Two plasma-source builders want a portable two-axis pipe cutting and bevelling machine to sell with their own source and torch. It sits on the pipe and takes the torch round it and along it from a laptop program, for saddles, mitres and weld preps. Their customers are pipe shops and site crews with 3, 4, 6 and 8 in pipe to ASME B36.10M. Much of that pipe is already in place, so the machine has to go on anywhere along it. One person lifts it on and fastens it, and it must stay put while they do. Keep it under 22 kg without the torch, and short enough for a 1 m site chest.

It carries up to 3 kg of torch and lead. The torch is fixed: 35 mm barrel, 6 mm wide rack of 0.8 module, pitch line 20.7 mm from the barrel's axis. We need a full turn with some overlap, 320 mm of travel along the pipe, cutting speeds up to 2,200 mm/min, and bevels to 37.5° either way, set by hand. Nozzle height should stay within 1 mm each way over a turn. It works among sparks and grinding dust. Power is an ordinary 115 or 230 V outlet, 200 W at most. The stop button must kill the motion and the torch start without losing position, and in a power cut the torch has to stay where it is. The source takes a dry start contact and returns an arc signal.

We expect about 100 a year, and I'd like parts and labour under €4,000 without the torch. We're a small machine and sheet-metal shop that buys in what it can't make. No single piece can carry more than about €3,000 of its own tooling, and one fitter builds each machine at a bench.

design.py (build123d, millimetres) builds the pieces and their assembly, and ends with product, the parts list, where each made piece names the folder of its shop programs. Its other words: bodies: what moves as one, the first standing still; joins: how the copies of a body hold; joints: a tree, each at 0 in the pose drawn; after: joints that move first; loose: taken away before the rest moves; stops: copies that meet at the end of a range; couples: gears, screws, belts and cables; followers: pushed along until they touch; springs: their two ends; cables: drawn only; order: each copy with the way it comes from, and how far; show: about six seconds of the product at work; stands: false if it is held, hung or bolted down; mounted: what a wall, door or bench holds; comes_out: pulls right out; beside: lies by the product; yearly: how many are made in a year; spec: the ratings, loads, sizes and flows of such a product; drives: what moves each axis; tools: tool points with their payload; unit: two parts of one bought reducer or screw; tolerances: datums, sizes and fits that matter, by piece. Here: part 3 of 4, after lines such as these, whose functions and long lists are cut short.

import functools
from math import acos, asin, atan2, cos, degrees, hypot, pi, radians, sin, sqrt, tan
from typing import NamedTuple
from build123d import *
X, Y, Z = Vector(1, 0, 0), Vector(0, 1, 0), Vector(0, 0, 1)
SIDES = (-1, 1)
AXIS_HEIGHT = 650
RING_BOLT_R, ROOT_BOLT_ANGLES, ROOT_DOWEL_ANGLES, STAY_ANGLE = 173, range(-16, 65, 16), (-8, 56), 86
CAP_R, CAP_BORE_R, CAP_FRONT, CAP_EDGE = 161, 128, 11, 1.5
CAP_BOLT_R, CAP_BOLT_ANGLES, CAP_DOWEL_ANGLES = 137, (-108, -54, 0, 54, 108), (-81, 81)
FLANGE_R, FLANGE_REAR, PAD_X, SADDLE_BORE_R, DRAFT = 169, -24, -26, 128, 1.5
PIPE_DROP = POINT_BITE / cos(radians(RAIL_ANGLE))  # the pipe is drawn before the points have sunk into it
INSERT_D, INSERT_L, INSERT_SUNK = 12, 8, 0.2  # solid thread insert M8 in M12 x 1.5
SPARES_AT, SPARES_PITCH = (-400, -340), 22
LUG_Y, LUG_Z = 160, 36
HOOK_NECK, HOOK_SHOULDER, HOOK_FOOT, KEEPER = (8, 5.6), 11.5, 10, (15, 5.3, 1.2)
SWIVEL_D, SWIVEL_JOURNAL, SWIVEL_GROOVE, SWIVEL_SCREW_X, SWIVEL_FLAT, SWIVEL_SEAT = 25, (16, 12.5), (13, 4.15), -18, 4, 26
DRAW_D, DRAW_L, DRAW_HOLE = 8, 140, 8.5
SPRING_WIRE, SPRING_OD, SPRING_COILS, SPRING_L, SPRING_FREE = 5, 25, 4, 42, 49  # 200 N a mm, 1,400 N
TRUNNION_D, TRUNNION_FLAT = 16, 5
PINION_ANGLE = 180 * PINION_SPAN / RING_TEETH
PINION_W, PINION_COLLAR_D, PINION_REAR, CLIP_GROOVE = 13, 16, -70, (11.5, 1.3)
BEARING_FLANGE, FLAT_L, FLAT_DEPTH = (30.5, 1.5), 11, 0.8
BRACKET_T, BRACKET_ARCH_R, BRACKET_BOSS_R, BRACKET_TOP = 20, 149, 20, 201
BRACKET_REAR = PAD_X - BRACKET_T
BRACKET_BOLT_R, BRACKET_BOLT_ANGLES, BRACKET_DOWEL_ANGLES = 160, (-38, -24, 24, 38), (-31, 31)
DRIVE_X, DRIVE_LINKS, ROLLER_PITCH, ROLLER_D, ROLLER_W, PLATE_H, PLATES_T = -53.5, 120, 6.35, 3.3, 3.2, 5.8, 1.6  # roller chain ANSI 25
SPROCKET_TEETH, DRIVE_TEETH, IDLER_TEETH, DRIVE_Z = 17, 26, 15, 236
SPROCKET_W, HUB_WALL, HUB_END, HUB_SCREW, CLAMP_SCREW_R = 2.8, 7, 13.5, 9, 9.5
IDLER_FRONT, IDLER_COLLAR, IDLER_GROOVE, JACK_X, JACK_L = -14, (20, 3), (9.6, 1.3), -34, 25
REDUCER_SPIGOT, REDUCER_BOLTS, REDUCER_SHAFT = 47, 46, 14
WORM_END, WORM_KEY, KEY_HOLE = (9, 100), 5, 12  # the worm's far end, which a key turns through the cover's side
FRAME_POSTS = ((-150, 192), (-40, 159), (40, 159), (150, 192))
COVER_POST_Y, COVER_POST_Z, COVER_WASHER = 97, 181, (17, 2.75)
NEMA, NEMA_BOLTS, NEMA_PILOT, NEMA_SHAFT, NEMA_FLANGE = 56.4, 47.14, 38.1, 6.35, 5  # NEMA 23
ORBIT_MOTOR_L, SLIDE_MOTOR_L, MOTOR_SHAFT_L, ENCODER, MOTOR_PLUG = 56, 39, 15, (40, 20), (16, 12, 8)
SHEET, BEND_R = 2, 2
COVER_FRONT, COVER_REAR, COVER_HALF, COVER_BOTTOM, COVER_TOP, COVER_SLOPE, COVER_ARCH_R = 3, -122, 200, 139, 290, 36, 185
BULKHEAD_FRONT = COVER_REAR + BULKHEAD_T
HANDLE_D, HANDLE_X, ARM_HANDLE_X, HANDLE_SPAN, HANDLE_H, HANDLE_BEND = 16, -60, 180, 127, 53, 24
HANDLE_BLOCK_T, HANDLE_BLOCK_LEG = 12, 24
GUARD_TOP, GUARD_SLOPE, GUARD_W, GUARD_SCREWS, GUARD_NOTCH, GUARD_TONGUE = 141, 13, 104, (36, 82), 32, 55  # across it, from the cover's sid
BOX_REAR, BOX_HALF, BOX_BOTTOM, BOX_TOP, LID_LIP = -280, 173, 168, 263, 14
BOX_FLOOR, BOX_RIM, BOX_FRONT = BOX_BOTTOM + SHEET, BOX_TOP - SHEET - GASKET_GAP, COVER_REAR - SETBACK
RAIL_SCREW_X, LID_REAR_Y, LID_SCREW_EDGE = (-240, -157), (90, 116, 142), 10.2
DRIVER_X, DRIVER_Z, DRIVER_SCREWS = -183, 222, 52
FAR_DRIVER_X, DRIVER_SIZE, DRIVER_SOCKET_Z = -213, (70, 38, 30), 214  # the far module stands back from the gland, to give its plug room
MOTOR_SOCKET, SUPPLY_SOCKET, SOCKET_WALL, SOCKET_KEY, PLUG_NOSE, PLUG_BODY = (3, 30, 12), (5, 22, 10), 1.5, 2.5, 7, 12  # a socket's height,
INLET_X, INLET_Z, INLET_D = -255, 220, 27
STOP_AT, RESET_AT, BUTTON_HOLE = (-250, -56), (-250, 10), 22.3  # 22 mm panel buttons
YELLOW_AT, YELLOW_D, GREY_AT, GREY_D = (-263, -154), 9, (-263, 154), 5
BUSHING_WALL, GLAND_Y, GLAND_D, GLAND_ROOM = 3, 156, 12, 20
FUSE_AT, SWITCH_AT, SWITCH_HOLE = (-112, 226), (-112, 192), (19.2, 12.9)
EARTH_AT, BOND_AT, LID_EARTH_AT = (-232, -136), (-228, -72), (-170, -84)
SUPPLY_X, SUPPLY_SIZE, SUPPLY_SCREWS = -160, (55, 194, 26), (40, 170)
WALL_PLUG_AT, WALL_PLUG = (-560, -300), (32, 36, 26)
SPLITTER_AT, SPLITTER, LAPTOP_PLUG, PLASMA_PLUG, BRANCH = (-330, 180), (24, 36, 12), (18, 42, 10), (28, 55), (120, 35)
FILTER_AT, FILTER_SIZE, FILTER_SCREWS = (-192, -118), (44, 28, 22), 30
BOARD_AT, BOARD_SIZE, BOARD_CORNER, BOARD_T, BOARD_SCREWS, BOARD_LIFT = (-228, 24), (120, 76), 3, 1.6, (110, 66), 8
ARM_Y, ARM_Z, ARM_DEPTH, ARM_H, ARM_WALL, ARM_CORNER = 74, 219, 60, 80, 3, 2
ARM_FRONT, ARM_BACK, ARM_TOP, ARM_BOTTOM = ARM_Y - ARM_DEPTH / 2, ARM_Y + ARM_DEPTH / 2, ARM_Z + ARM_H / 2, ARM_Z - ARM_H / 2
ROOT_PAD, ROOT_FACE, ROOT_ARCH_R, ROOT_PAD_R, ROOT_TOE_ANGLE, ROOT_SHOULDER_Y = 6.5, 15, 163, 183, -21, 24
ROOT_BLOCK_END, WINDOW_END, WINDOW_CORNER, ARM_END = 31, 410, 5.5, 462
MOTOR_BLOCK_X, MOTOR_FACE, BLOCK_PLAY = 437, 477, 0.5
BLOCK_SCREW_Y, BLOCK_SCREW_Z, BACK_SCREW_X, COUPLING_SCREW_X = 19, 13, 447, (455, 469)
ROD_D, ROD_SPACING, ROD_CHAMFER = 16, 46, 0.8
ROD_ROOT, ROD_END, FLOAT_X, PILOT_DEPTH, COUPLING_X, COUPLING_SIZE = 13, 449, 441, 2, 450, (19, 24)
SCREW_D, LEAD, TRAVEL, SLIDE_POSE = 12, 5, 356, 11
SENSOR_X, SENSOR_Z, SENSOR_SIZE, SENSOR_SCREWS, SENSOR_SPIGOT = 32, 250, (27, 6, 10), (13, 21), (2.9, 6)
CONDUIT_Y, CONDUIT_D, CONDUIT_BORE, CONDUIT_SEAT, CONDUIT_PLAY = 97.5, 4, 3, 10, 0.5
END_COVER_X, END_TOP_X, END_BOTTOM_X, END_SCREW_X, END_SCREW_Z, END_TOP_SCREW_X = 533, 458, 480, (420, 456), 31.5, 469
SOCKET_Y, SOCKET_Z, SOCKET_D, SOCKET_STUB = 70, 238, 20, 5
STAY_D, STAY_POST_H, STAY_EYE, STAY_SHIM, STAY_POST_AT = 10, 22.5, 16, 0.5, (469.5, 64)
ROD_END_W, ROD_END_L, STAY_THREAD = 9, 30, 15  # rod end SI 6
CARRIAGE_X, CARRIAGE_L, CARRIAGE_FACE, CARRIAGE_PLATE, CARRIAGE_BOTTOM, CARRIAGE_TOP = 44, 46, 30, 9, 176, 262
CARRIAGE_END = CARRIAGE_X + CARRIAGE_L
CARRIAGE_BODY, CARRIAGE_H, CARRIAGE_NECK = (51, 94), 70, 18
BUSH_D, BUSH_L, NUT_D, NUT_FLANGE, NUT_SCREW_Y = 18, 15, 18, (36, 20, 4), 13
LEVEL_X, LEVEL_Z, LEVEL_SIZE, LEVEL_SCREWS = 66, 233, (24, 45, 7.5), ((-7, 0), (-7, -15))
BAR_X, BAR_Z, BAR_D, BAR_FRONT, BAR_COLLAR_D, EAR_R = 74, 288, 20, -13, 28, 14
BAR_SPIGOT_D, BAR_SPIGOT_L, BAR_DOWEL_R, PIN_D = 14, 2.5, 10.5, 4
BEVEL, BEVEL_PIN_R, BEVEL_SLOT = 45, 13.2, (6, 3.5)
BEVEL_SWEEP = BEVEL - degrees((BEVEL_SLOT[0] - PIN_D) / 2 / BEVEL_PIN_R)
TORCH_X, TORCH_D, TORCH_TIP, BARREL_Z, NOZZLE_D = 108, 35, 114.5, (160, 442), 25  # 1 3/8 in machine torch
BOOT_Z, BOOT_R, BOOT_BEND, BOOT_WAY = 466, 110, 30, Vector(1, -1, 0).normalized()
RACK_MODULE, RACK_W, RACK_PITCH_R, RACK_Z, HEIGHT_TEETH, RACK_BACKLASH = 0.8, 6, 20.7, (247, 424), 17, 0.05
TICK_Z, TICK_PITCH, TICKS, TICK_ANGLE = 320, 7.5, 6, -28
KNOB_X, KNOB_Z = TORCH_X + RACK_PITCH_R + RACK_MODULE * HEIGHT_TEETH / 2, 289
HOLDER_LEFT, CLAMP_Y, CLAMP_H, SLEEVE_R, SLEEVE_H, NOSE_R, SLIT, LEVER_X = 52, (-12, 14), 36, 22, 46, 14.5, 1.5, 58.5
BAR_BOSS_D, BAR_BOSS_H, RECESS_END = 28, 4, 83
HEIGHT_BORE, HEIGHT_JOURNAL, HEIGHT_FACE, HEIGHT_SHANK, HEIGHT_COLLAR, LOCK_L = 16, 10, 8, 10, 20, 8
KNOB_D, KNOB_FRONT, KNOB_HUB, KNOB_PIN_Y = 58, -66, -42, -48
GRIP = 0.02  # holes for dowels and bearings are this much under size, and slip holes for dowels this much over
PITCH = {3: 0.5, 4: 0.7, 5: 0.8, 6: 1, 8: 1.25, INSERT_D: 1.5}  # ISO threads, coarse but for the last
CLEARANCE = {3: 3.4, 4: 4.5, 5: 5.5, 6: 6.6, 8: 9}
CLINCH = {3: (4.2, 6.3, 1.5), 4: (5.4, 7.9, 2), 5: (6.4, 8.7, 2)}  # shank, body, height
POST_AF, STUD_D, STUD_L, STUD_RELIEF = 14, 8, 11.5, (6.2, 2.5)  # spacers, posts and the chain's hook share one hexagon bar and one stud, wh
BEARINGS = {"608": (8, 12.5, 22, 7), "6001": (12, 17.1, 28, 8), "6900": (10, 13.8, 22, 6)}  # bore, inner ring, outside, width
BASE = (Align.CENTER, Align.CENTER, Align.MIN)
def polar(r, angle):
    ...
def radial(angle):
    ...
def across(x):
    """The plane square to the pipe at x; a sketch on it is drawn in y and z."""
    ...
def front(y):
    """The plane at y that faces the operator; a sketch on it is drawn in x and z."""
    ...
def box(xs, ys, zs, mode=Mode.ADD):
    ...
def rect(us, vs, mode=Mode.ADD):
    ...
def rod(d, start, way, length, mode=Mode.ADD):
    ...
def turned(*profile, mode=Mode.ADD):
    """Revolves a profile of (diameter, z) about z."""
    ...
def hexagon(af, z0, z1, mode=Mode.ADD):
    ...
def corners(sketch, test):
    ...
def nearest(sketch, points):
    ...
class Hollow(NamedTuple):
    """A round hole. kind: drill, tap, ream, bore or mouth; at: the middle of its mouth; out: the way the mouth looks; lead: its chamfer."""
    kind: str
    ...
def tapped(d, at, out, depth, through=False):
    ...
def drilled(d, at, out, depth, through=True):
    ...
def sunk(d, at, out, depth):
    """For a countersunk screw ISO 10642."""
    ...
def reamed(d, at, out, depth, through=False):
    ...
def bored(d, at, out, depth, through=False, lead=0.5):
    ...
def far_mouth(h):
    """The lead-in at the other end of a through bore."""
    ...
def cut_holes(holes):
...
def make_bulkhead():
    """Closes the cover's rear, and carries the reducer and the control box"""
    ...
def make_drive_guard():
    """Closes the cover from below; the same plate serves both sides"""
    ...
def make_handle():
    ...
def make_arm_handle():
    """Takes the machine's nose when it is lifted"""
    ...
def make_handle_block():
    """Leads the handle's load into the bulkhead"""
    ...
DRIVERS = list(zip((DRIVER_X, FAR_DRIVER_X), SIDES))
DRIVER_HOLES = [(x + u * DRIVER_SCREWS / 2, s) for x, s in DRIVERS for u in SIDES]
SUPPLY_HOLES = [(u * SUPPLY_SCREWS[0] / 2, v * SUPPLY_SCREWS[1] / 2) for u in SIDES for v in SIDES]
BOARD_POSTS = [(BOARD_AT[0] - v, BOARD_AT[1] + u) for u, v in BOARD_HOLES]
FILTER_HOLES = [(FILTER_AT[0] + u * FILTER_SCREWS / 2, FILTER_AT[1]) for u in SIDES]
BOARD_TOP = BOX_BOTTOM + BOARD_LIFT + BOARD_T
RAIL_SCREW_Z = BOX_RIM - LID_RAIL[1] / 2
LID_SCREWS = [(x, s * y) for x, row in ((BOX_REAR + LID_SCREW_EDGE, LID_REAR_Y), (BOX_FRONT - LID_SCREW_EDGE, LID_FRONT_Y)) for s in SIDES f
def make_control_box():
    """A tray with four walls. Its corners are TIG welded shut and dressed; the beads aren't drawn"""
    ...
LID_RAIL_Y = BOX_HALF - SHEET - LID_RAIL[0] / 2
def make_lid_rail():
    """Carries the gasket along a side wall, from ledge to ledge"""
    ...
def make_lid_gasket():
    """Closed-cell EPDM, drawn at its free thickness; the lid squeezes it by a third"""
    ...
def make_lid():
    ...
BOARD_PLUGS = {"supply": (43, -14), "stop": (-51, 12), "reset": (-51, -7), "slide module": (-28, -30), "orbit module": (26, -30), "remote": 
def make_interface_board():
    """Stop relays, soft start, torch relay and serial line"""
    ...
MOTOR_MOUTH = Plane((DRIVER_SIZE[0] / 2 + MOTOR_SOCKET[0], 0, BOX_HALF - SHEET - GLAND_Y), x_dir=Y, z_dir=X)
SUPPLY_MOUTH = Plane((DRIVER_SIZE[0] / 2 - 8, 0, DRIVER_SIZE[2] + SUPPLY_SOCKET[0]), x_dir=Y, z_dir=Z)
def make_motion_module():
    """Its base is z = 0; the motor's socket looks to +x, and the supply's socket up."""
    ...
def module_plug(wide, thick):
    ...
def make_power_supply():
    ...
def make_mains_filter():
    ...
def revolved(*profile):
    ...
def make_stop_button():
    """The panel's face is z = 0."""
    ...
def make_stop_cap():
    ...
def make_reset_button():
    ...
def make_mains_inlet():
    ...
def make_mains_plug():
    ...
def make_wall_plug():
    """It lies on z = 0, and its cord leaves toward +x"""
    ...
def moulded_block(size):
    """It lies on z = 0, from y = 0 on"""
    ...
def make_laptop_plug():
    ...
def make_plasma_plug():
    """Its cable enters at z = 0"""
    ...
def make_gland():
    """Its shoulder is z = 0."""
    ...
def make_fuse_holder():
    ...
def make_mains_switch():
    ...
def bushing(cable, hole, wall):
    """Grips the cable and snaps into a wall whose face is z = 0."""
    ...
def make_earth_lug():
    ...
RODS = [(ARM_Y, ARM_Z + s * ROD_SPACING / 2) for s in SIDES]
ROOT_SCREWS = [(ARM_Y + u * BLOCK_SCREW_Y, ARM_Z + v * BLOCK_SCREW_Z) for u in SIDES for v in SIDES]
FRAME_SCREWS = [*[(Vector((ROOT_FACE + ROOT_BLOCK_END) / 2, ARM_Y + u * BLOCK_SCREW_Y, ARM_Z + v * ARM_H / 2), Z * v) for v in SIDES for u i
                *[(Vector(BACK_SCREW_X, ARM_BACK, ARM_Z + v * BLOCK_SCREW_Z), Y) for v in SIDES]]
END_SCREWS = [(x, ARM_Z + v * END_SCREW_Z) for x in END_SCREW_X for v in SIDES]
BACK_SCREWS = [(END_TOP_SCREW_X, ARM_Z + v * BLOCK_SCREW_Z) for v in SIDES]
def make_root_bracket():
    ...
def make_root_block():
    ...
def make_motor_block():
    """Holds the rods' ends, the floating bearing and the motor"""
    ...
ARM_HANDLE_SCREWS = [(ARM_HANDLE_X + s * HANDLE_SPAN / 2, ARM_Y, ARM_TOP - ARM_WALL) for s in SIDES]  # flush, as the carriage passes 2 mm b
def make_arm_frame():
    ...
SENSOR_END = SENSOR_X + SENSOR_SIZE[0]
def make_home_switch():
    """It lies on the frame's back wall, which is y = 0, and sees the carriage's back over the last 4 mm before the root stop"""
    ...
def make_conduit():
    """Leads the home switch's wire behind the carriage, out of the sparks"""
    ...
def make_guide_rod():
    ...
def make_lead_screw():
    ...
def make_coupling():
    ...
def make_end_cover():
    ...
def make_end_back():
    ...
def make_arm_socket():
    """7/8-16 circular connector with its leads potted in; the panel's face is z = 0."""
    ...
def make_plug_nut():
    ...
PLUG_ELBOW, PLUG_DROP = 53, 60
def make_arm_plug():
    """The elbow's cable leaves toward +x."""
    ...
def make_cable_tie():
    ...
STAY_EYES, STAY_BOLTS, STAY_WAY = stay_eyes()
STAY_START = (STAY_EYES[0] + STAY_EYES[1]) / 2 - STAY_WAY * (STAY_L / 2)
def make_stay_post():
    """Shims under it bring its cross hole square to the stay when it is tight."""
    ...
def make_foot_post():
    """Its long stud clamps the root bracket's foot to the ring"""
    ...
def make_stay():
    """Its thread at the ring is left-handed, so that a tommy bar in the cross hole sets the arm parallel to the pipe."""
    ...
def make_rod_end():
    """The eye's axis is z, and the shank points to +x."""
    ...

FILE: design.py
# ---------------------------------------------------------------- carriage and torch

BUSH_SEATS = [bored(BUSH_D, (CARRIAGE_END, *p), X, CARRIAGE_L, True) for p in RODS]
CARRIAGE_HOLES = [
    *BUSH_SEATS, *map(far_mouth, BUSH_SEATS),
    drilled(NUT_D + 0.5, (CARRIAGE_END, ARM_Y, ARM_Z), X, CARRIAGE_L),
    *[tapped(3, (CARRIAGE_END - NUT_FLANGE[2], ARM_Y + s * NUT_SCREW_Y, ARM_Z), X, 8) for s in SIDES],
    bored(BAR_SPIGOT_D, (BAR_X, CARRIAGE_FACE, BAR_Z), -Y, BAR_SPIGOT_L + 0.3, lead=0.3),
    sunk(6, (BAR_X, CARRIAGE_FACE + CARRIAGE_PLATE, BAR_Z), Y, CARRIAGE_PLATE - BAR_SPIGOT_L),
    reamed(PIN_D + GRIP, (BAR_X, CARRIAGE_FACE, BAR_Z - BAR_DOWEL_R), -Y, 5),
    *[tapped(3, (LEVEL_X + u, CARRIAGE_FACE, LEVEL_Z + v), -Y, 6.5) for u, v in LEVEL_SCREWS]]


def carriage_section():
    back, far, half = CARRIAGE_FACE + CARRIAGE_PLATE, CARRIAGE_BODY[1], CARRIAGE_H / 2
    with BuildSketch() as section:
        rect((CARRIAGE_FACE, back), (CARRIAGE_BOTTOM, BAR_Z + EAR_R))
        rect((back, far), (ARM_Z - half, ARM_Z + half))
        fillet(nearest(section, [(back, ARM_Z + s * half) for s in SIDES]), 7.5)
        fillet(corners(section, lambda y, z: y > far - 1), 2)
    return section.sketch


def carriage_plate():
    with BuildSketch() as plate:
        rect((CARRIAGE_X, CARRIAGE_END), (CARRIAGE_BOTTOM, CARRIAGE_TOP))
        rect((BAR_X - EAR_R, BAR_X + EAR_R), (CARRIAGE_TOP, BAR_Z))
        with Locations((BAR_X, BAR_Z)):
            Circle(EAR_R)
        Polygon((BAR_X, CARRIAGE_TOP), (CARRIAGE_END, CARRIAGE_TOP), (BAR_X + EAR_R, BAR_Z), (BAR_X, BAR_Z), align=None)
        fillet(nearest(plate, [(BAR_X - EAR_R, CARRIAGE_TOP)]), 5.5)
    return plate.sketch


def nut_pocket():
    with BuildSketch() as pocket:
        with Locations((ARM_Y, ARM_Z)):
            SlotOverall(NUT_FLANGE[0] + 0.4, NUT_FLANGE[1] + 0.4)
    return pocket.sketch


def make_carriage():
    near, far = CARRIAGE_BODY
    with BuildPart() as carriage:
        extrude(across(CARRIAGE_X) * carriage_section(), CARRIAGE_L)
        extrude(front(CARRIAGE_FACE) * carriage_plate(), CARRIAGE_FACE - far, mode=Mode.INTERSECT)
        # the end cover passes between plate and body
        box((CARRIAGE_X + CARRIAGE_NECK, CARRIAGE_END), (CARRIAGE_FACE + CARRIAGE_PLATE, near), (CARRIAGE_BOTTOM, CARRIAGE_TOP), Mode.SUBTRACT)
        extrude(across(CARRIAGE_END) * nut_pocket(), -NUT_FLANGE[2], mode=Mode.SUBTRACT)
        cut_holes(CARRIAGE_HOLES)
    return carriage.part


def make_lead_nut():
    """The flange's face is z = 0."""
    with BuildPart() as nut:
        with BuildSketch():
            SlotOverall(*NUT_FLANGE[:2])
        extrude(amount=-NUT_FLANGE[2])
        rod(NUT_D, Z * 3, -Z, 36)
        rod(SCREW_D + 0.1, Z * 3, -Z, 36, Mode.SUBTRACT)
        cut_holes([sunk(3, (s * NUT_SCREW_Y, 0, 0), Z, NUT_FLANGE[2]) for s in SIDES])
    return nut.part


def make_level():
    with BuildPart() as level:
        with BuildSketch():
            RectangleRounded(*LEVEL_SIZE[:2], 2)
        extrude(amount=LEVEL_SIZE[2])
        box((-11, 11), (8, 17), (1.5, 8), Mode.SUBTRACT)
        box((-1.5, 7.5), (-19, 3), (1.5, 8), Mode.SUBTRACT)
        cut_holes([sunk(3, (*p, LEVEL_SIZE[2]), Z, LEVEL_SIZE[2]) for p in LEVEL_SCREWS])
    return level.part


def make_vial():
    with BuildPart() as vial:
        with BuildSketch(Plane.YZ.offset(-11)):
            with Locations((0, 3)):
                RectangleRounded(9, 6, 2.5)
        extrude(amount=22)
    return vial.part


BAR_PROFILE = [(0, BAR_FRONT), (BAR_D - 1.6, BAR_FRONT), (BAR_D - 0.04, BAR_FRONT + 0.8), (BAR_D - 0.04, CLAMP_Y[1]), (BAR_COLLAR_D, CLAMP_Y[1]), (BAR_COLLAR_D, CARRIAGE_FACE),
               (BAR_SPIGOT_D - 0.04, CARRIAGE_FACE), (BAR_SPIGOT_D - 0.04, CARRIAGE_FACE + BAR_SPIGOT_L - 0.5), (BAR_SPIGOT_D - 1, CARRIAGE_FACE + BAR_SPIGOT_L), (0, CARRIAGE_FACE + BAR_SPIGOT_L)]
BAR_HOLES = [tapped(6, Z * (CARRIAGE_FACE + BAR_SPIGOT_L), Z, 12), reamed(PIN_D - GRIP, (-BAR_DOWEL_R, 0, CARRIAGE_FACE), Z, 6.5)]


def bevel_arcs():
    return [Edge.make_circle(BEVEL_PIN_R, start_angle=middle - BEVEL_SWEEP, end_angle=middle + BEVEL_SWEEP) for middle in (0, 180)]


def make_torch_bar():
    with BuildPart() as bar:
        turned(*BAR_PROFILE)
        with BuildSketch(Plane.XY.offset(CLAMP_Y[1])):  # the holder's stop pin runs in the upper slot, or in the lower when the holder is put on upside down
            for arc in bevel_arcs():
                SlotArc(arc, BEVEL_SLOT[0])
        extrude(amount=BEVEL_SLOT[1], mode=Mode.SUBTRACT)
        cut_holes(BAR_HOLES)
    return bar.part


CLAMP_TOP, SLEEVE_TOP = BAR_Z + CLAMP_H / 2, KNOB_Z + SLEEVE_H / 2
HEIGHT_FLOOR = HEIGHT_FACE / 2 + 0.5
KEYWAY = (RACK_W + 0.2, RACK_PITCH_R + RACK_MODULE + 0.5)
HOLDER_HOLES = [
    bored(TORCH_D + 0.1, (TORCH_X, 0, SLEEVE_TOP), Z, SLEEVE_H, True),
    bored(BAR_D, (BAR_X, CLAMP_Y[1], BAR_Z), Y, CLAMP_Y[1] - CLAMP_Y[0], True),
    bored(HEIGHT_BORE, (KNOB_X, -SLEEVE_R, KNOB_Z), -Y, SLEEVE_R + HEIGHT_FLOOR),
    Hollow("ream", Vector(KNOB_X, HEIGHT_FLOOR, KNOB_Z), -Y, HEIGHT_JOURNAL, SLEEVE_R - HEIGHT_FLOOR, True),
    reamed(PIN_D - GRIP, (BAR_X, CLAMP_Y[1], BAR_Z + BEVEL_PIN_R), Y, 11.5),
    tapped(4, (TORCH_X, SLEEVE_R, KNOB_Z), Y, SLEEVE_R - TORCH_D / 2 + 0.5, True),
    drilled(CLEARANCE[6], (LEVER_X, 0, CLAMP_TOP), Z, CLAMP_H / 2),
    tapped(6, (LEVER_X, 0, CLAMP_TOP - CLAMP_H), -Z, CLAMP_H / 2, True)]


def holder_elevation():
    left, low = TORCH_X - SLEEVE_R, KNOB_Z - SLEEVE_H / 2
    points = [(HOLDER_LEFT, CLAMP_TOP - CLAMP_H), (left - 8, CLAMP_TOP - CLAMP_H), (left, low), (KNOB_X - 1, low), (KNOB_X - 1, SLEEVE_TOP), (left, SLEEVE_TOP), (left - 8, CLAMP_TOP), (HOLDER_LEFT, CLAMP_TOP)]
    with BuildSketch() as outline:
        Polygon(*points, align=None)
        with Locations((KNOB_X, KNOB_Z)):
            Circle(NOSE_R)
        fillet(nearest(outline, [points[1], points[6], *[(KNOB_X - 1, KNOB_Z + s * NOSE_R) for s in SIDES]]), 5.5)
        fillet(nearest(outline, [points[0], points[7], points[3], points[4]]), 1.5)
    return outline.sketch


def holder_plan():
    with BuildSketch() as outline:
        rect((HOLDER_LEFT, TORCH_X), CLAMP_Y)
        rect((TORCH_X, KNOB_X + NOSE_R), (-SLEEVE_R, SLEEVE_R))
        with Locations((TORCH_X, 0)):
            Circle(SLEEVE_R)
        fillet(nearest(outline, [(TORCH_X - sqrt(SLEEVE_R ** 2 - y ** 2), y) for y in CLAMP_Y]), 8.5)
    return outline.sketch


def holder_recess():
    """It leaves a round boss about the bar, which runs into the sleeve"""
    with BuildSketch() as recess:
        rect((HOLDER_LEFT - 8, RECESS_END), (BAR_Z - CLAMP_H / 2 - 9, CLAMP_TOP + 9))
        with Locations((BAR_X, BAR_Z)):
            Circle(BAR_BOSS_D / 2, mode=Mode.SUBTRACT)
        fillet(recess.vertices(), 3.2)
    return recess.sketch


def make_torch_holder():
    with BuildPart() as holder:
        extrude(front(0) * holder_elevation(), SLEEVE_R, both=True)
        extrude(Plane.XY.offset(KNOB_Z) * holder_plan(), SLEEVE_H, both=True, mode=Mode.INTERSECT)
        extrude(front(CLAMP_Y[0] + BAR_BOSS_H) * holder_recess(), SLEEVE_R, dir=-Y, mode=Mode.SUBTRACT)
        box((TORCH_X, TORCH_X + KEYWAY[1]), (-KEYWAY[0] / 2, KEYWAY[0] / 2), (SLEEVE_TOP - SLEEVE_H, SLEEVE_TOP), Mode.SUBTRACT)
        box((HOLDER_LEFT, BAR_X), CLAMP_Y, (BAR_Z - SLIT / 2, BAR_Z + SLIT / 2), Mode.SUBTRACT)
        cut_holes(HOLDER_HOLES)
    return holder.part


HEIGHT_TIP_D, HEIGHT_THREAD, WAVE_GAP = RACK_MODULE * (HEIGHT_TEETH + 2), 11, 0.6
HEIGHT_PROFILE = [(0, KNOB_HUB - 14), (HEIGHT_SHANK - 1, KNOB_HUB - 14), (HEIGHT_SHANK, KNOB_HUB - 13.5), (HEIGHT_SHANK, KNOB_HUB),
                  (HEIGHT_COLLAR, KNOB_HUB), (HEIGHT_COLLAR, -SLEEVE_R), (HEIGHT_BORE - 0.05, -SLEEVE_R), (HEIGHT_BORE - 0.05, 7 - SLEEVE_R),
                  (11, 7 - SLEEVE_R), (11, -HEIGHT_FACE / 2), (HEIGHT_TIP_D, -HEIGHT_FACE / 2), (HEIGHT_TIP_D, HEIGHT_FACE / 2), (HEIGHT_JOURNAL - 0.05, HEIGHT_FACE / 2),
                  (HEIGHT_JOURNAL - 0.05, SLEEVE_R - 3), (6.2, SLEEVE_R - 3), (6.2, SLEEVE_R - 0.5), (8, SLEEVE_R - 0.5), (8, SLEEVE_R + HEIGHT_THREAD), (6.2, SLEEVE_R + HEIGHT_THREAD + 0.9), (0, SLEEVE_R + HEIGHT_THREAD + 0.9)]
HEIGHT_HOLES = [drilled(3, (HEIGHT_SHANK / 2, 0, KNOB_PIN_Y), X, HEIGHT_SHANK)]


def make_height_pinion():
    """The wave washer draws its collar against the holder: 0.7 N m of friction, against the 0.2 of a 3 kg torch."""
    with BuildPart() as pinion:
        turned(*[p for p in HEIGHT_PROFILE if p[0] != HEIGHT_TIP_D])
        extrude(spur_gear(RACK_MODULE, HEIGHT_TEETH, RACK_BACKLASH), HEIGHT_FACE / 2, both=True)
        cut_holes(HEIGHT_HOLES)
    return pinion.part


def make_star_knob():
    with BuildPart() as knob:
        with BuildSketch(Plane.XY.offset(KNOB_FRONT)) as star:
            Circle(KNOB_D / 2)
            with PolarLocations(KNOB_D * 0.6, 4, start_angle=45):
                Circle(KNOB_D * 0.34, mode=Mode.SUBTRACT)
            fillet(corners(star, lambda u, v: min(abs(u), abs(v)) > 1), 3.5)
        extrude(amount=12)
        fillet(knob.edges().group_by(Axis.Z)[0] + knob.edges().group_by(Axis.Z)[-1], 3)
        rod(20, Z * KNOB_HUB, -Z, 14)
        rod(HEIGHT_SHANK + 0.02, Z * KNOB_HUB, -Z, 15, Mode.SUBTRACT)
        rod(3, (-10, 0, KNOB_PIN_Y), X, 20, Mode.SUBTRACT)
    return knob.part


def make_torch_lock():
    """Presses the barrel against the front of its bore"""
    with BuildPart() as lock:
        turned((0, -LOCK_L), (3.2, -LOCK_L), (4, 0.4 - LOCK_L), (4, 0), (16, 0), (16, 3.5), (0, 3.5))
        with PolarLocations(8.2, 24):
            Cylinder(0.6, 3.5, align=BASE, mode=Mode.SUBTRACT)
    return lock.part


def make_clamp_lever():
    with BuildPart() as lever:
        turned((0, -32), (5, -32), (6, -31.5), (6, 0), (10, 0), (10, 4), (14, 5), (14, 21), (11, 24), (7, 24), (7, 26), (0, 26))
        with BuildSketch(Plane((3, 0, 15), x_dir=Y, z_dir=X)):
            RectangleRounded(10, 11, 3)
        with BuildSketch(Plane((52, 0, 35), x_dir=Y, z_dir=X)):
            RectangleRounded(8, 6, 2.5)
        loft()
    return lever.part


def make_torch_barrel():
    low, high = BARREL_Z
    with BuildPart() as barrel:
        turned((0, low), (TORCH_D - 4, low), (TORCH_D - 4, low + 5), (TORCH_D, low + 7), (TORCH_D, 228), (TORCH_D - 1, 228.5), (TORCH_D, 229), (TORCH_D, high), (0, high))
        box((TORCH_D / 2 - 0.5, TORCH_D), (-TORCH_D, TORCH_D), RACK_Z, Mode.SUBTRACT)
        with Locations(*[Rot(0, 0, TICK_ANGLE) * Pos(TORCH_D / 2, 0, TICK_Z + k * TICK_PITCH) for k in range(TICKS)]):
            Box(0.8, 4, 0.6, mode=Mode.SUBTRACT)
    return barrel.part


def make_torch_nozzle():
    return revolved((0, TORCH_TIP), (7, TORCH_TIP), (17, TORCH_TIP + 8), (17, TORCH_TIP + 11), (NOZZLE_D, TORCH_TIP + 16), (NOZZLE_D, BARREL_Z[0]), (0, BARREL_Z[0]))


def make_torch_rack():
    pitch, flank = pi * RACK_MODULE, RACK_MODULE * tan(radians(20))
    gaps = [KNOB_Z + k * pitch for k in range(-20, 60) if RACK_Z[0] + 2 < KNOB_Z + k * pitch < RACK_Z[1] - 2]
    tip, root, half = RACK_PITCH_R + RACK_MODULE, RACK_PITCH_R - 1.25 * RACK_MODULE, pitch / 4 + RACK_BACKLASH / 2
    teeth = [p for z in gaps for p in ((tip, z - half - flank), (root, z - half + 1.25 * flank), (root, z + half - 1.25 * flank), (tip, z + half + flank))]
    with BuildPart() as rack:
        with BuildSketch(Plane.XZ):
            Polygon((TORCH_D / 2 - 0.5, RACK_Z[0]), (tip, RACK_Z[0]), *teeth, (tip, RACK_Z[1]), (TORCH_D / 2 - 0.5, RACK_Z[1]), align=None)
        extrude(amount=RACK_W / 2, both=True)
    return rack.part


def boot_section(angle):
    a = radians(angle)
    return Plane(Z * (BOOT_Z + BOOT_R * sin(a)) + BOOT_WAY * BOOT_R * (1 - cos(a)), x_dir=Z.cross(BOOT_WAY), z_dir=Z * cos(a) + BOOT_WAY * sin(a))


def make_strain_relief():
    with BuildPart() as boot:
        hexagon(30, BARREL_Z[1], BARREL_Z[1] + 8)
        turned((0, BARREL_Z[1] + 8), (37, BARREL_Z[1] + 8), (37, BOOT_Z - 3), (33, BOOT_Z), (0, BOOT_Z))
        for share in (0, 0.5, 1):
            with BuildSketch(boot_section(BOOT_BEND * share)):
                Circle(12 - 2 * share)
        loft()
        for k in range(6):
            d = 34 - 1.4 * k
            add(boot_section(BOOT_BEND * (k + 0.65) / 6.2) * revolved((0, -3.2), (d - 3, -3.2), (d, -1.4), (d, 1.4), (d - 3, 3.2), (0, 3.2)))
    return boot.part


# ---------------------------------------------------------------- standard parts

def tube(outside, bore, length):
    with BuildPart() as ring:
        Cylinder(outside / 2, length, align=BASE)
        Cylinder(bore / 2, length, align=BASE, mode=Mode.SUBTRACT)
    return ring.part


def inner_ring(name):
    bore, shoulder, _, width = BEARINGS[name]
    return tube(shoulder, bore, width)


def outer_ring(name):
    _, shoulder, outside, width = BEARINGS[name]
    return revolved((shoulder + 0.6, 0), (outside - 0.6, 0), (outside, 0.3), (outside, width - 0.3), (outside - 0.6, width), (shoulder + 0.6, width))

@functools.cache
def screw(standard, d, length):
    tip = [(0, -length), (0.8 * d, -length), (d, 0.1 * d - length)]
    key = {3: 2.5, 4: 3, 5: 4, 6: 5, 8: 6}[d]
    with BuildPart() as piece:
        if standard == "ISO4762":
            head = {3: 5.5, 4: 7, 5: 8.5, 6: 10, 8: 13}[d]
            turned(*tip, (d, 0), (head, 0), (head, 0.9 * d), (head - 0.2 * d, d), (0, d))
            hexagon(key, 0.45 * d, d, Mode.SUBTRACT)
        elif standard == "ISO7380":
            head, high = {3: 5.7, 4: 7.6, 5: 9.5, 6: 10.5}[d], 0.55 * d
            turned(*tip, (d, 0), (head, 0), (head, 0.15 * high), (0.9 * head, 0.42 * high), (0.7 * head, 0.76 * high), (0.45 * head, high), (0, high))
            hexagon(0.65 * d, 0.4 * high, high, Mode.SUBTRACT)
        elif standard == "ISO10642":
            turned(*tip, (d, -0.62 * d), (2.24 * d, 0), (0, 0))
            hexagon(0.65 * d, -0.44 * d, 0, Mode.SUBTRACT)
        elif standard == "ISO4017":
            turned(*tip, (d, 0), (10, 0), (11.6, 0.6), (11.6, 3.4), (10, 4), (0, 4))
            hexagon(10, -length, 4, Mode.INTERSECT)
        else:
            turned(*tip, (d, 0), (0, 0))
            hexagon(d / 2, -0.45 * d, 0, Mode.SUBTRACT)
    return piece.part


def nut(d, af, high, collar=0.0):
    with BuildPart() as piece:
        hexagon(af, 0, high)
        if collar:
            turned((0, high), (0.94 * af, high), (0.8 * af, high + collar), (0, high + collar))
        rod(d, (0, 0, 0), Z, high + collar, Mode.SUBTRACT)
    return piece.part


def dowel(d, length):
    return revolved((0, 0), (0.8 * d, 0), (d, 0.1 * d), (d, length - 0.1 * d), (0.8 * d, length), (0, length))


def clinch_nut(d):
    shank, body, high = CLINCH[d]
    return revolved((d, -0.9), (shank, -0.9), (shank, 0), (body, 0), (body, high), (d, high))


def split_ring(outside, bore, thickness, gap):
    with BuildPart() as clip:
        add(tube(outside, bore, thickness))
        box((0, outside), (-gap / 2, gap / 2), (0, thickness), Mode.SUBTRACT)
    return clip.part


def make_bumper():
    with BuildPart() as ring:
        Torus(ROD_D / 2 + 1, 1)
    return ring.part


# ---------------------------------------------------------------- assembly

ON_AXIS = Pos(0, 0, AXIS_HEIGHT)


def place(at, up=Z, x=None):
    """Sets a piece's origin at a point of the machine, its z along up and its x along x."""
    return ON_AXIS * Location(Plane(at, x_dir=x, z_dir=up))


def world(*point):
    return list(Vector(*point) + Z * AXIS_HEIGHT)


def copies(name, count, first=1):
    return [f"{name}-{k}" for k in range(first, first + count)]


def thread(male, d, start, way, length, pitch=None, **more):
    return {"male": male, "d": d, "pitch": pitch or PITCH[d], "from": list(Vector(start)), "to": list(Vector(start) + way * length), **more}


def threads(holes):
    return [thread(False, h.d, h.at, -h.out, h.depth) for h in holes if h.kind == "tap"]


def phase(at, teeth, way):
    """The angle about a placed sprocket of the roller that lies on its rim that way."""
    rim = at.position - Z * AXIS_HEIGHT + way * pitch_r(teeth)
    roller = min((Vector(DRIVE_X, p.X, p.Y) for p in ROLLERS), key=lambda p: (p - rim).length)
    roller = (at.inverse() * ON_AXIS * Pos(roller)).position
    return degrees(atan2(roller.Y, roller.X))


def spares(row):
    return [Location(Plane((SPARES_AT[0] + (5 * row + k) * SPARES_PITCH, SPARES_AT[1], POST_AF / 2), x_dir=X, z_dir=-Y)) for k in range(len(SPACER_SEATS))]


EARTH_STUDS = [place((*EARTH_AT, BOX_BOTTOM)), place((*BOND_AT, BOX_BOTTOM)), place((*LID_EARTH_AT, BOX_TOP), -Z, X)]  # z = 2 is the face that the lugs lie on
EARTH_LUGS = (2, 1, 1)
INWARD = [-radial(s * PINION_ANGLE) for s in SIDES]
LEVEL = place((LEVEL_X, CARRIAGE_FACE, LEVEL_Z), -Y, X)
TORCH = place((TORCH_X, 0, 0))
KNOB = place((KNOB_X, 0, KNOB_Z), Y, -X)
ARM_SOCKET = place((END_COVER_X, SOCKET_Y, SOCKET_Z), X, -Z)
ORBIT_MOTOR = place(WORM_AT, -Y, X)
SLIDE_MOTOR = place((MOTOR_FACE, ARM_Y, ARM_Z), -X, Y)
SCREW_AXIS = place((0, ARM_Y, ARM_Z), X, Y)
INLET = place((INLET_X, -BOX_HALF, INLET_Z), -Y)
FUSE = place((BOX_REAR, *FUSE_AT), -X)
STOP, RESET = place((*STOP_AT, BOX_TOP)), place((*RESET_AT, BOX_TOP))
GLAND = place((BOX_FRONT, GLAND_Y, DRIVER_SOCKET_Z), X, Z)
MODULES = [place((x, s * (BOX_HALF - SHEET), DRIVER_Z), Y * -s, X * s) for x, s in DRIVERS]
LAPTOP_AT, PLASMA_AT = (Vector(SPLITTER_AT[0] + BRANCH[0], SPLITTER_AT[1] + s * BRANCH[1], 0) for s in SIDES)
SPROCKETS = [place((DRIVE_X, *p), -X, -way) for p, way in zip(PINIONS, INWARD)]
DRIVE_SPROCKET = place((DRIVE_X, 0, DRIVE_Z), X, Z)
IDLER_WHEELS = [(place((DRIVE_X, *p), X, Z), way) for p, way in zip(IDLERS, (Z, -Z, -Z))]  # with the side that the chain lies on
JACKS = [(JACK_X, 0, BRACKET_TOP), *[(JACK_X, y, z + IDLER_D / 2 + JACK_L) for y, z in IDLERS[1:]]]
CLAW = place(CLAW_AT, X.cross(DRAW_WAY), X)
STAY_SEATS = [place((ROOT_FACE, *polar(RING_BOLT_R, STAY_ANGLE)), X, STAY_BOLTS[0].cross(X)), place((*STAY_POST_AT, ARM_BOTTOM), -Z, STAY_BOLTS[1].cross(-Z))]
UNDER_PANEL = Pos(0, 0, -SHEET) * Rot(180, 0, 0)
SIDEWAYS = Rot(0, 90, 0)

if __name__ == "__main__":
    spacer, pinion, guide_rod, rod_end = make_spacer(), make_pinion(), make_guide_rod(), make_rod_end()
    drive_guard, earth_lug, earth_stud = make_drive_guard(), make_earth_lug(), revolved((0, 0), (4, 0), (4, 11.5), (3.1, 12), (0, 12))
    frame_post, cover_post, motion_module, vial, bumper, circlip = make_frame_post(), make_cover_post(), make_motion_module(), make_vial(), make_bumper(), split_ring(16, CLIP_GROOVE[0], 1, 2)
    spacer_six, spacer_four, spacer_three, flanged_ring, cover_washer, lid_rail = make_spacer_six(), make_spacer_four(), make_spacer_three(), make_flanged_ring(), make_cover_washer(), make_lid_rail()
    idler_stud, idler_sprocket, motor_plug, supply_plug = make_idler_stud(), make_idler_sprocket(), module_plug(*MOTOR_SOCKET[1:]), module_plug(*SUPPLY_SOCKET[1:])
    assembly = Compound(children=[
        ON_AXIS * make_saddle(),  # Saddle-1
        place(Z * -PIPE_DROP) * make_pipe(),  # Pipe-1
        *[place(h.at, h.out, X) * spacer for h in SPACER_SEATS],  # Spacer
        *[place(h.at - h.out * INSERT_SUNK, -h.out, X) * tube(INSERT_D, STUD_D, INSERT_L) for h in SPACER_SEATS],  # Thread insert
        *[place(h.at, h.out) * screw("ISO7380", 4, 8) for h in WING_HOLES],  # Wing screw
        *[at * spacer_six for at in spares(0)],  # Spacer six
        *[at * spacer_four for at in spares(1)],  # Spacer four
        *[at * spacer_three for at in spares(2)],  # Spacer three
        ON_AXIS * make_thrust_liner(),  # Thrust liner-1
        ON_AXIS * make_track_liner(),  # Track liner-1
        ON_AXIS * make_cap_liner(),  # Cap liner-1
        ON_AXIS * make_groove_liner(),  # Groove liner-1
        ON_AXIS * make_ring_gear(),  # Ring gear-1
        ON_AXIS * make_cap_shim(),  # Cap shim-1
        ON_AXIS * make_cap_ring(),  # Cap ring-1
        *[place((CAP_FRONT, *polar(CAP_BOLT_R, a)), X) * screw("ISO4017", 6, 20) for a in CAP_BOLT_ANGLES],  # Cap bolt
        *[place((LAND_FRONT - 8.5, *polar(CAP_BOLT_R, a)), X) * dowel(5, 14) for a in CAP_DOWEL_ANGLES],  # Dowel
        *[place((PAD_X + 8.5, *polar(BRACKET_BOLT_R, a)), -X) * dowel(5, 14) for a in BRACKET_DOWEL_ANGLES],  # Dowel
        *[place((-7.5, *polar(RING_BOLT_R, a)), X) * dowel(5, 14) for a in ROOT_DOWEL_ANGLES],  # Dowel
        place(HOOK_AT, -X) * make_chain_hook(),  # Chain hook-1
        ON_AXIS * make_chain(),  # Chain-1
        place(HOOK_AT - X * HOOK_L, -X) * tube(*KEEPER),  # Keeper washer-1
        place(HOOK_AT - X * (HOOK_L + KEEPER[2]), -X) * screw("ISO7380", 5, 10),  # Keeper screw-1
        CLAW * make_chain_claw(),  # Chain claw-1
        place(SWIVEL_AT, -X, DRAW_WAY) * make_swivel(),  # Swivel-1
        place((SWIVEL_SCREW_X, LUG_Y + SWIVEL_GROOVE[0] / 2 + 12, LUG_Z), Y) * screw("ISO4026", 4, 12),  # Swivel screw-1
        place(SPRING_FOOT, DRAW_WAY) * make_chain_spring(),  # Chain spring-1
        place(SPRING_FOOT + DRAW_WAY * SPRING_L, DRAW_WAY) * make_thrust_sleeve(),  # Thrust sleeve-1
        place(LATCH_PIVOT, X, -DRAW_WAY) * make_latch_lever(),  # Latch lever-1
        place(LATCH_PIVOT, X, DRAW_WAY) * make_trunnion(),  # Trunnion-1
        place(LATCH_PIVOT + DRAW_WAY * TRUNNION_FLAT, DRAW_WAY) * screw("ISO4762", DRAW_D, DRAW_L),  # Draw screw-1
        place(LATCH_PIVOT - X * (DRAW_D / 2 + 8), -X) * screw("ISO4026", 5, 8),  # Trunnion screw-1

        ON_AXIS * make_gear_bracket(),  # Gear bracket-1
        *[place((BRACKET_REAR, *polar(BRACKET_BOLT_R, a)), -X) * screw("ISO4762", 6, 30) for a in BRACKET_BOLT_ANGLES],  # Bracket screw
        *[place((0, *p), X, way) * pinion for p, way in zip(PINIONS, INWARD)],  # Pinion
        *[place(at, way) * inner_ring("6001") for at, way in BEARING_FACES],  # Pinion bearing inner
        *[place(at, way) * flanged_ring for at, way in BEARING_FACES],  # Pinion bearing outer
        *[place(at + way * BEARINGS["6001"][3], way) * tube(PINION_COLLAR_D, JOURNAL_D + 0.1, BEARING_SPACER_L) for at, way in BEARING_FACES[::2]],  # Bearing spacer
        *[place((REAR_BEARING_X, *p), -X) * circlip for p in PINIONS],  # Circlip
        SPROCKETS[0] * sprocket(SPROCKET_TEETH, JOURNAL_D, phase(SPROCKETS[0], SPROCKET_TEETH, -Y)),  # Pinion sprocket-1
        SPROCKETS[1] * sprocket(SPROCKET_TEETH, JOURNAL_D, phase(SPROCKETS[1], SPROCKET_TEETH, Y), clamp=True),  # Clamp sprocket-1
        DRIVE_SPROCKET * sprocket(DRIVE_TEETH, REDUCER_SHAFT),  # Drive sprocket-1
        *[at * Pos(d / 2 - FLAT_DEPTH + 8, 0, HUB_SCREW) * SIDEWAYS * screw("ISO4026", 6, 8) for at, d in ((SPROCKETS[0], JOURNAL_D), (DRIVE_SPROCKET, REDUCER_SHAFT))],  # Sprocket set screw
        SPROCKETS[1] * Pos(CLAMP_SCREW_R, 4, HUB_SCREW) * Rot(-90, 0, 0) * screw("ISO4762", 4, 12),  # Socket screw-1
        ON_AXIS * make_drive_chain(),  # Drive chain-1
        *[place((0, *p), X, way) * idler_stud for p, way in zip(IDLERS, (Z, Y, Y))],  # Idler stud
        *[place((IDLER_REAR, *p), X) * inner_ring("6900") for p in IDLERS],  # Idler inner
        *[at * Rot(0, 0, phase(at, IDLER_TEETH, way)) * idler_sprocket for at, way in IDLER_WHEELS],  # Idler outer
        *[place((IDLER_REAR, *p), -X) * split_ring(13, IDLER_GROOVE[0], 1, 2) for p in IDLERS],  # Idler circlip
        *[place(at) * screw("ISO4762", 4, JACK_L) for at in JACKS],  # Jack screw
        *[place((PAD_X, *p), X) * tube(16, 8.4, 1.6) for p in IDLERS],  # Idler washer
        *[place((PAD_X + 1.6, *p), X) * nut(8, 13, 6.8) for p in IDLERS],  # Idler nut
        *[place((BRACKET_REAR, *p), -X, Y) * frame_post for p in FRAME_POSTS],  # Frame post
        *[place((PAD_X, *p), X, Y) * cover_post for p in COVER_POSTS],  # Cover post
        ON_AXIS * make_bulkhead(),  # Bulkhead-1
        *[place((COVER_REAR, *p), -X) * screw("ISO7380", 6, 12) for p in [*FRAME_POSTS, *REDUCER_HOLES]],  # Post screw
        *[place((COVER_FRONT, *p), X) * cover_washer for p in COVER_POSTS],  # Cover washer
        *[place((COVER_FRONT + COVER_WASHER[1], *p), X) * screw("ISO10642", 5, 16) for p in COVER_POSTS],  # Cover screw
        ON_AXIS * make_reducer(),  # Reducer-1
        place((0, 0, DRIVE_Z), X, Z) * make_worm_wheel(),  # Worm wheel-1
        ORBIT_MOTOR * make_worm(),  # Worm-1
        ORBIT_MOTOR * make_orbit_stator(),  # Orbit stator-1
        ORBIT_MOTOR * rotor(ORBIT_MOTOR_L),  # Orbit rotor-1
        *[motor * Pos(*p, -NEMA_FLANGE) * Rot(180, 0, 0) * screw("ISO4762", 4, 12) for motor in (ORBIT_MOTOR, SLIDE_MOTOR) for p in NEMA_HOLES],  # Socket screw

        ON_AXIS * make_cover_shell(),  # Cover shell-1
        ON_AXIS * make_cover_front(),  # Cover front-1
        place((WORM_AT.X, -COVER_HALF, WORM_AT.Z), -Y) * bushing(0, KEY_HOLE, SHEET),  # Key plug-1
        *[place(under_drive(s, 0) - radial(-s * GUARD_SLOPE) * SHEET / 2, radial(-s * GUARD_SLOPE) * -s, X) * drive_guard for s in SIDES],  # Drive guard
        *[place(h.at + h.out * SHEET, h.out) * screw("ISO7380", 4, 10) for h in GUARD_HOLES],  # Guard screw
        place((HANDLE_X, 0, COVER_TOP)) * make_handle(),  # Handle-1
        ON_AXIS * make_handle_block(),  # Handle block-1
        *[place((*p, HANDLE_BLOCK_Z - HANDLE_BLOCK_T / 2), -Z) * screw("ISO4762", 6, 25) for p in HANDLE_FEET],  # Handle screw
        *[place((COVER_REAR, y, HANDLE_BLOCK_Z - 1), -X) * screw("ISO10642", 5, 16) for _, y in HANDLE_FEET],  # Handle block screw

        ON_AXIS * make_control_box(),  # Control box-1
        ON_AXIS * make_lid(),  # Lid-1
        *[place((0, s * LID_RAIL_Y, RAIL_SCREW_Z)) * lid_rail for s in SIDES],  # Lid rail
        place((0, 0, BOX_RIM)) * make_lid_gasket(),  # Lid gasket-1
        GLAND * make_gland(),  # Gland-1
        GLAND * UNDER_PANEL * nut(GLAND_D, 15, 4),  # Gland nut-1
        *[place((COVER_REAR - SHEET, *p), -X) * screw("ISO7380", 5, 10) for p in BOX_SCREWS],  # Box screw
        *[place((BULKHEAD_FRONT, *p), X) * clinch_nut(5) for p in BOX_SCREWS],  # Bulkhead nut
        *[place((*p, BOX_RIM - SHEET), -Z) * clinch_nut(3) for p in LID_SCREWS],  # Box nut
        *[place((x, s * BOX_HALF, RAIL_SCREW_Z), Y * s) * screw("ISO7380", 4, 8) for s in SIDES for x in RAIL_SCREW_X],  # Panel screw
        *[place((x, s * BOX_HALF, DRIVER_Z), Y * s) * screw("ISO7380", 4, 8) for x, s in DRIVER_HOLES],  # Panel screw
        *[place((*p, BOX_TOP)) * screw("ISO7380", 3, 8) for p in LID_SCREWS],  # Lid screw
        *[place((*p, BOARD_TOP)) * screw("ISO7380", 3, 6) for p in BOARD_POSTS],  # Small screw
        *[place((*p, BOX_BOTTOM), -Z) * screw("ISO7380", 3, 6) for p in [*FILTER_HOLES, *[(SUPPLY_X + u, v) for u, v in SUPPLY_HOLES]]],  # Small screw
        *[place((*p, BOX_BOTTOM)) * tube(CLINCH[3][0], 3, BOARD_LIFT) for p in BOARD_POSTS],  # Standoff
        place((*BOARD_AT, BOARD_TOP - BOARD_T), Z, Y) * make_interface_board(),  # Interface board-1
        *[at * motion_module for at in MODULES],  # Motion module
        *[at * MOTOR_MOUTH.location * motor_plug for at in MODULES],  # Motor plug
        *[at * SUPPLY_MOUTH.location * supply_plug for at in MODULES],  # Supply plug
        place((SUPPLY_X, 0, BOX_FLOOR)) * make_power_supply(),  # Power supply-1
        place((*FILTER_AT, BOX_FLOOR)) * make_mains_filter(),  # Mains filter-1
        place((BOX_REAR, *SWITCH_AT), -X, Y) * make_mains_switch(),  # Mains switch-1
        FUSE * make_fuse_holder(),  # Fuse holder-1
        FUSE * UNDER_PANEL * nut(12, 15, 3),  # Fuse holder nut-1
        INLET * make_mains_inlet(),  # Mains inlet-1
        INLET * UNDER_PANEL * nut(INLET_D, 31, 5),  # Mains inlet nut-1
        INLET * make_mains_plug(),  # Mains plug-1
        Pos(*WALL_PLUG_AT) * make_wall_plug(),  # Wall plug-1
        Pos(*SPLITTER_AT) * Rot(0, 0, -90) * moulded_block(SPLITTER),  # Cable splitter-1
        Pos(LAPTOP_AT) * Rot(0, 0, -90) * make_laptop_plug(),  # Laptop plug-1
        Pos(PLASMA_AT + Z * PLASMA_PLUG[0] / 2) * SIDEWAYS * make_plasma_plug(),  # Plasma plug-1
        *[at * earth_stud for at in EARTH_STUDS],  # Earth stud
        *[at * Pos(0, 0, SHEET + k) * Rot(0, 0, 180 * k) * earth_lug for at, count in zip(EARTH_STUDS, EARTH_LUGS) for k in range(count)],  # Earth lug
        *[at * Pos(0, 0, SHEET + count) * nut(4, 7, 3.2, 1.8) for at, count in zip(EARTH_STUDS, EARTH_LUGS)],  # Earth nut
        place((*YELLOW_AT, BOX_BOTTOM), -Z) * bushing(YELLOW_D, YELLOW_D + 2 * BUSHING_WALL, SHEET),  # Arm cable bushing-1
        place((*GREY_AT, BOX_BOTTOM), -Z) * bushing(GREY_D, GREY_D + 2 * BUSHING_WALL, SHEET),  # Data cable bushing-1
        STOP * make_stop_button(),  # Stop button-1
        STOP * make_stop_cap(),  # Stop cap-1
        STOP * tube(56, BUTTON_HOLE, 1),  # Stop legend-1
        RESET * make_reset_button(),  # Reset button-1
        RESET * Pos(0, 0, 12) * revolved((0, 0), (22.8, 0), (22.8, 8), (0, 8.5)),  # Reset cap-1
        RESET * revolved((BUTTON_HOLE, 0), (37, 0), (37, 3), (33, 5), (BUTTON_HOLE, 5)),  # Reset collar-1
        *[button * UNDER_PANEL * nut(22, 26, 5) for button in (STOP, RESET)],  # Button nut

        ON_AXIS * make_root_bracket(),  # Root bracket-1
        *[place((ROOT_FACE, *polar(RING_BOLT_R, a)), X, radial(a + 90)) * screw("ISO4017", 6, 25) for a in ROOT_BOLT_ANGLES],  # Root bolt
        ON_AXIS * make_root_block(),  # Root block-1
        *[place((ROOT_PAD, *p), -X) * screw("ISO10642", 5, 20) for p in ROOT_SCREWS],  # Root block screw
        *[place((ROD_ROOT, *p), X) * guide_rod for p in RODS],  # Guide rod
        *[place((ROOT_PAD, *p), -X) * screw("ISO10642", 6, 20) for p in RODS],  # Rod screw
        *[place((x, *p), X) * bumper for x in (ROOT_BLOCK_END + 1, MOTOR_BLOCK_X - 1) for p in RODS],  # Bumper
        ON_AXIS * make_arm_frame(),  # Arm frame-1
        place((ARM_HANDLE_X, ARM_Y, ARM_TOP), Z, Y) * make_arm_handle(),  # Arm handle-1
        *[place(p, -Z) * screw("ISO10642", 5, 16) for p in ARM_HANDLE_SCREWS],  # Arm handle screw
        *[place((x, ARM_FRONT + ARM_WALL, z), Y) * clinch_nut(4) for x, z in END_SCREWS[:2]],  # Frame nut
        *[place(at, out) * screw("ISO7380", 5, 12) for at, out in FRAME_SCREWS],  # Frame screw
        ON_AXIS * make_motor_block(),  # Motor block-1
        SCREW_AXIS * make_lead_screw(),  # Lead screw-1
        *[SCREW_AXIS * Pos(0, 0, x) * inner_ring("608") for x in (ROOT_FACE, ROOT_FACE + BEARINGS["608"][3], FLOAT_X)],  # Screw bearing inner
        *[SCREW_AXIS * Pos(0, 0, x) * outer_ring("608") for x in (ROOT_FACE, ROOT_FACE + BEARINGS["608"][3], FLOAT_X)],  # Screw bearing outer
        SCREW_AXIS * Pos(0, 0, ROOT_FACE - 1) * tube(12, 8.1, 1),  # Screw shim-1
        SCREW_AXIS * Pos(0, 0, ROOT_FACE - 7.5) * nut(8, 14, 6.5),  # Screw lock nut-1
        SCREW_AXIS * Pos(0, 0, COUPLING_X) * make_coupling(),  # Coupling-1
        *[SCREW_AXIS * Pos(d / 2 - 0.5 + 5, 0, x) * SIDEWAYS * screw("ISO4026", 4, 5) for d, x in zip((8, NEMA_SHAFT), COUPLING_SCREW_X)],  # Coupling screw
        SLIDE_MOTOR * make_slide_stator(),  # Slide stator-1
        SLIDE_MOTOR * rotor(SLIDE_MOTOR_L),  # Slide rotor-1
        place((SENSOR_X, ARM_BACK - ARM_WALL, SENSOR_Z)) * make_home_switch(),  # Home switch-1
        *[place((SENSOR_X + u, ARM_BACK, SENSOR_Z), Y) * screw("ISO7380", 3, 8) for u in SENSOR_SCREWS],  # Home switch screw
        place((SENSOR_END, CONDUIT_Y, SENSOR_Z), X) * make_conduit(),  # Conduit-1
        ON_AXIS * make_end_cover(),  # End cover-1
        ON_AXIS * make_end_back(),  # End back-1
        *[place((x, ARM_FRONT - SHEET, z), -Y) * screw("ISO7380", 4, 8) for x, z in END_SCREWS[:2]],  # Panel screw
        *[place((x, ARM_BACK + SHEET, z), Y) * screw("ISO7380", 4, 8) for x, z in BACK_SCREWS],  # Panel screw
        place((END_TOP_SCREW_X, ARM_Y, ARM_TOP + SHEET)) * screw("ISO7380", 4, 8),  # Panel screw
        *[place((x, ARM_FRONT - SHEET, z), -Y) * screw("ISO7380", 4, 12) for x, z in END_SCREWS[2:]],  # End cover screw
        ARM_SOCKET * make_arm_socket(),  # Arm socket-1
        ARM_SOCKET * UNDER_PANEL * nut(SOCKET_D, 24, 3),  # Arm socket nut-1
        ARM_SOCKET * make_arm_plug(),  # Arm plug-1
        ARM_SOCKET * make_plug_nut(),  # Plug nut-1
        ARM_SOCKET * Pos(30, 0, PLUG_ELBOW) * SIDEWAYS * make_cable_tie(),  # Cable tie-1
        *[at * tube(POST_AF, STUD_D + 0.1, STAY_SHIM) for at in STAY_SEATS],  # Stay shim
        STAY_SEATS[0] * Pos(0, 0, STAY_SHIM) * make_foot_post(),  # Foot post-1
        STAY_SEATS[1] * Pos(0, 0, STAY_SHIM) * make_stay_post(),  # Stay post-1
        place(STAY_START, STAY_WAY) * make_stay(),  # Stay-1
        place(STAY_EYES[0], STAY_BOLTS[0], STAY_WAY) * rod_end,  # Left rod end-1
        place(STAY_EYES[1], STAY_BOLTS[1], -STAY_WAY) * rod_end,  # Rod end-1
        place(STAY_EYES[0] + STAY_WAY * ROD_END_L, STAY_WAY) * nut(6, 10, 3),  # Left stay nut-1
        place(STAY_EYES[1] - STAY_WAY * ROD_END_L, -STAY_WAY) * nut(6, 10, 3),  # Stay nut-1
        *[place(eye + bolt * ROD_END_W / 2, bolt) * screw("ISO4017", 6, 20) for eye, bolt in zip(STAY_EYES, STAY_BOLTS)],  # Stay bolt

        ON_AXIS * make_carriage(),  # Carriage-1
        *[place((x, *p), way) * tube(BUSH_D + 0.04, ROD_D + 0.06, BUSH_L) for x, way in ((CARRIAGE_X, X), (CARRIAGE_END, -X)) for p in RODS],  # Bush
        place((CARRIAGE_END, ARM_Y, ARM_Z), X, Y) * make_lead_nut(),  # Lead nut-1
        *[place((CARRIAGE_END, ARM_Y + s * NUT_SCREW_Y, ARM_Z), X) * screw("ISO10642", 3, 10) for s in SIDES],  # Nut screw
        LEVEL * make_level(),  # Level-1

        LEVEL * Pos(0, 12.5, 1.5) * vial,  # Vial-1
        LEVEL * Pos(3, -8, 1.5) * Rot(0, 0, 90) * vial,  # Vial-2
        *[LEVEL * Pos(*p, LEVEL_SIZE[2]) * screw("ISO10642", 3, 12) for p in LEVEL_SCREWS],  # Level screw
        place((BAR_X, 0, BAR_Z), Y, Z) * make_torch_bar(),  # Torch bar-1
        place((BAR_X, CARRIAGE_FACE - 6, BAR_Z - BAR_DOWEL_R), Y) * dowel(PIN_D, 10),  # Bar dowel-1
        place((BAR_X, CARRIAGE_FACE + CARRIAGE_PLATE, BAR_Z), Y) * screw("ISO10642", 6, 16),  # Bar screw-1
        ON_AXIS * make_torch_holder(),  # Torch holder-1
        place((BAR_X, CLAMP_Y[1] + 3, BAR_Z + BEVEL_PIN_R), -Y) * dowel(PIN_D, 14),  # Bevel pin-1
        place((TORCH_X, TORCH_D / 2 + LOCK_L, KNOB_Z), Y) * make_torch_lock(),  # Torch lock-1
        place((LEVER_X, 0, CLAMP_TOP), Z, (1, 2, 0)) * make_clamp_lever(),  # Clamp lever-1
        KNOB * make_height_pinion(),  # Height pinion-1
        KNOB * make_star_knob(),  # Star knob-1
        KNOB * Pos(-9, 0, KNOB_PIN_Y) * SIDEWAYS * tube(3, 1.8, 18),  # Knob pin-1
        KNOB * Pos(0, 0, SLEEVE_R) * tube(16, 8.4, 0.5),  # Wave washer-1
        KNOB * Pos(0, 0, SLEEVE_R + WAVE_GAP) * nut(8, 13, 6.8, 2.4),  # Height nut-1
        TORCH * make_torch_barrel(),  # Torch barrel-1
        TORCH * make_torch_nozzle(),  # Torch nozzle-1
        TORCH * make_torch_rack(),  # Torch rack-1
        TORCH * make_strain_relief(),  # Strain relief-1
    ])


# ---------------------------------------------------------------- product

BLUE, BARE, HARD_COAT, STEEL, BLACK = "#0f3b68 paint", "aluminium", "#968e82 hard anodised aluminium", "stainless steel", "black plastic"
LINER_BROWN = "#4a4036 plastic"
AL, AL_SHEET, STAINLESS, ALLOY = "aluminium 6061-T6", "aluminium 5052-H32", "stainless steel 303", "alloy steel 42CrMo4"
ORBIT_SPEED, SLIDE_SPEED = 3.6 * 360 / 60, 2500 / 60
HEIGHT_RATE = pi * RACK_MODULE * HEIGHT_TEETH / 360  # mm a degree of the knob
# The rack's length reaches 8 in pipe at 45 degrees, and 3 in at 30. For steeper bevels on small pipe the holder goes on the bar upside down and the torch into its
# other end: the torch is then behind the bar, leaning lowers it, and the rack gives 2 mm more. On 3 in pipe 37.5 degrees then take 101 of its 130 mm, and 45 all of them.
HEIGHT_RANGE = (-128, 34)
FAR_OUT = TRAVEL - SLIDE_POSE


def made(folder, material, finish, **more):
    return {"folder": folder, "material": material, "finish": finish, **more}


def bought(name, finish=STEEL, grams=None, material=None, **more):
    return {"bought": name, "finish": finish, **({"grams": grams} if grams else {}), **({"material": material} if material else {}), **more}


def put(*names, way=None, travel=40, **more):
    return {"put": list(names), **({"from": list(way), "travel": travel} if way else {}), **more}


def hinge(name, on, moves, at, axis=X, **more):
    return {"name": name, "type": "hinge", "on": on, "moves": moves, "at": world(*at), "axis": list(axis), **more}


def cable(d, finish, *stations):
    """Each station is (point, direction), after the body that carries it if that isn't the frame."""
    return {"d": d, "finish": finish, "through": [[s[0] if len(s) == 3 else "frame", world(*s[-2]), list(Vector(s[-1]).normalized())] for s in stations]}


def on_board(plug):
    u, v = BOARD_PLUGS[plug]
    return Vector(BOARD_AT[0] - v, BOARD_AT[1] + u, BOARD_TOP + 2)
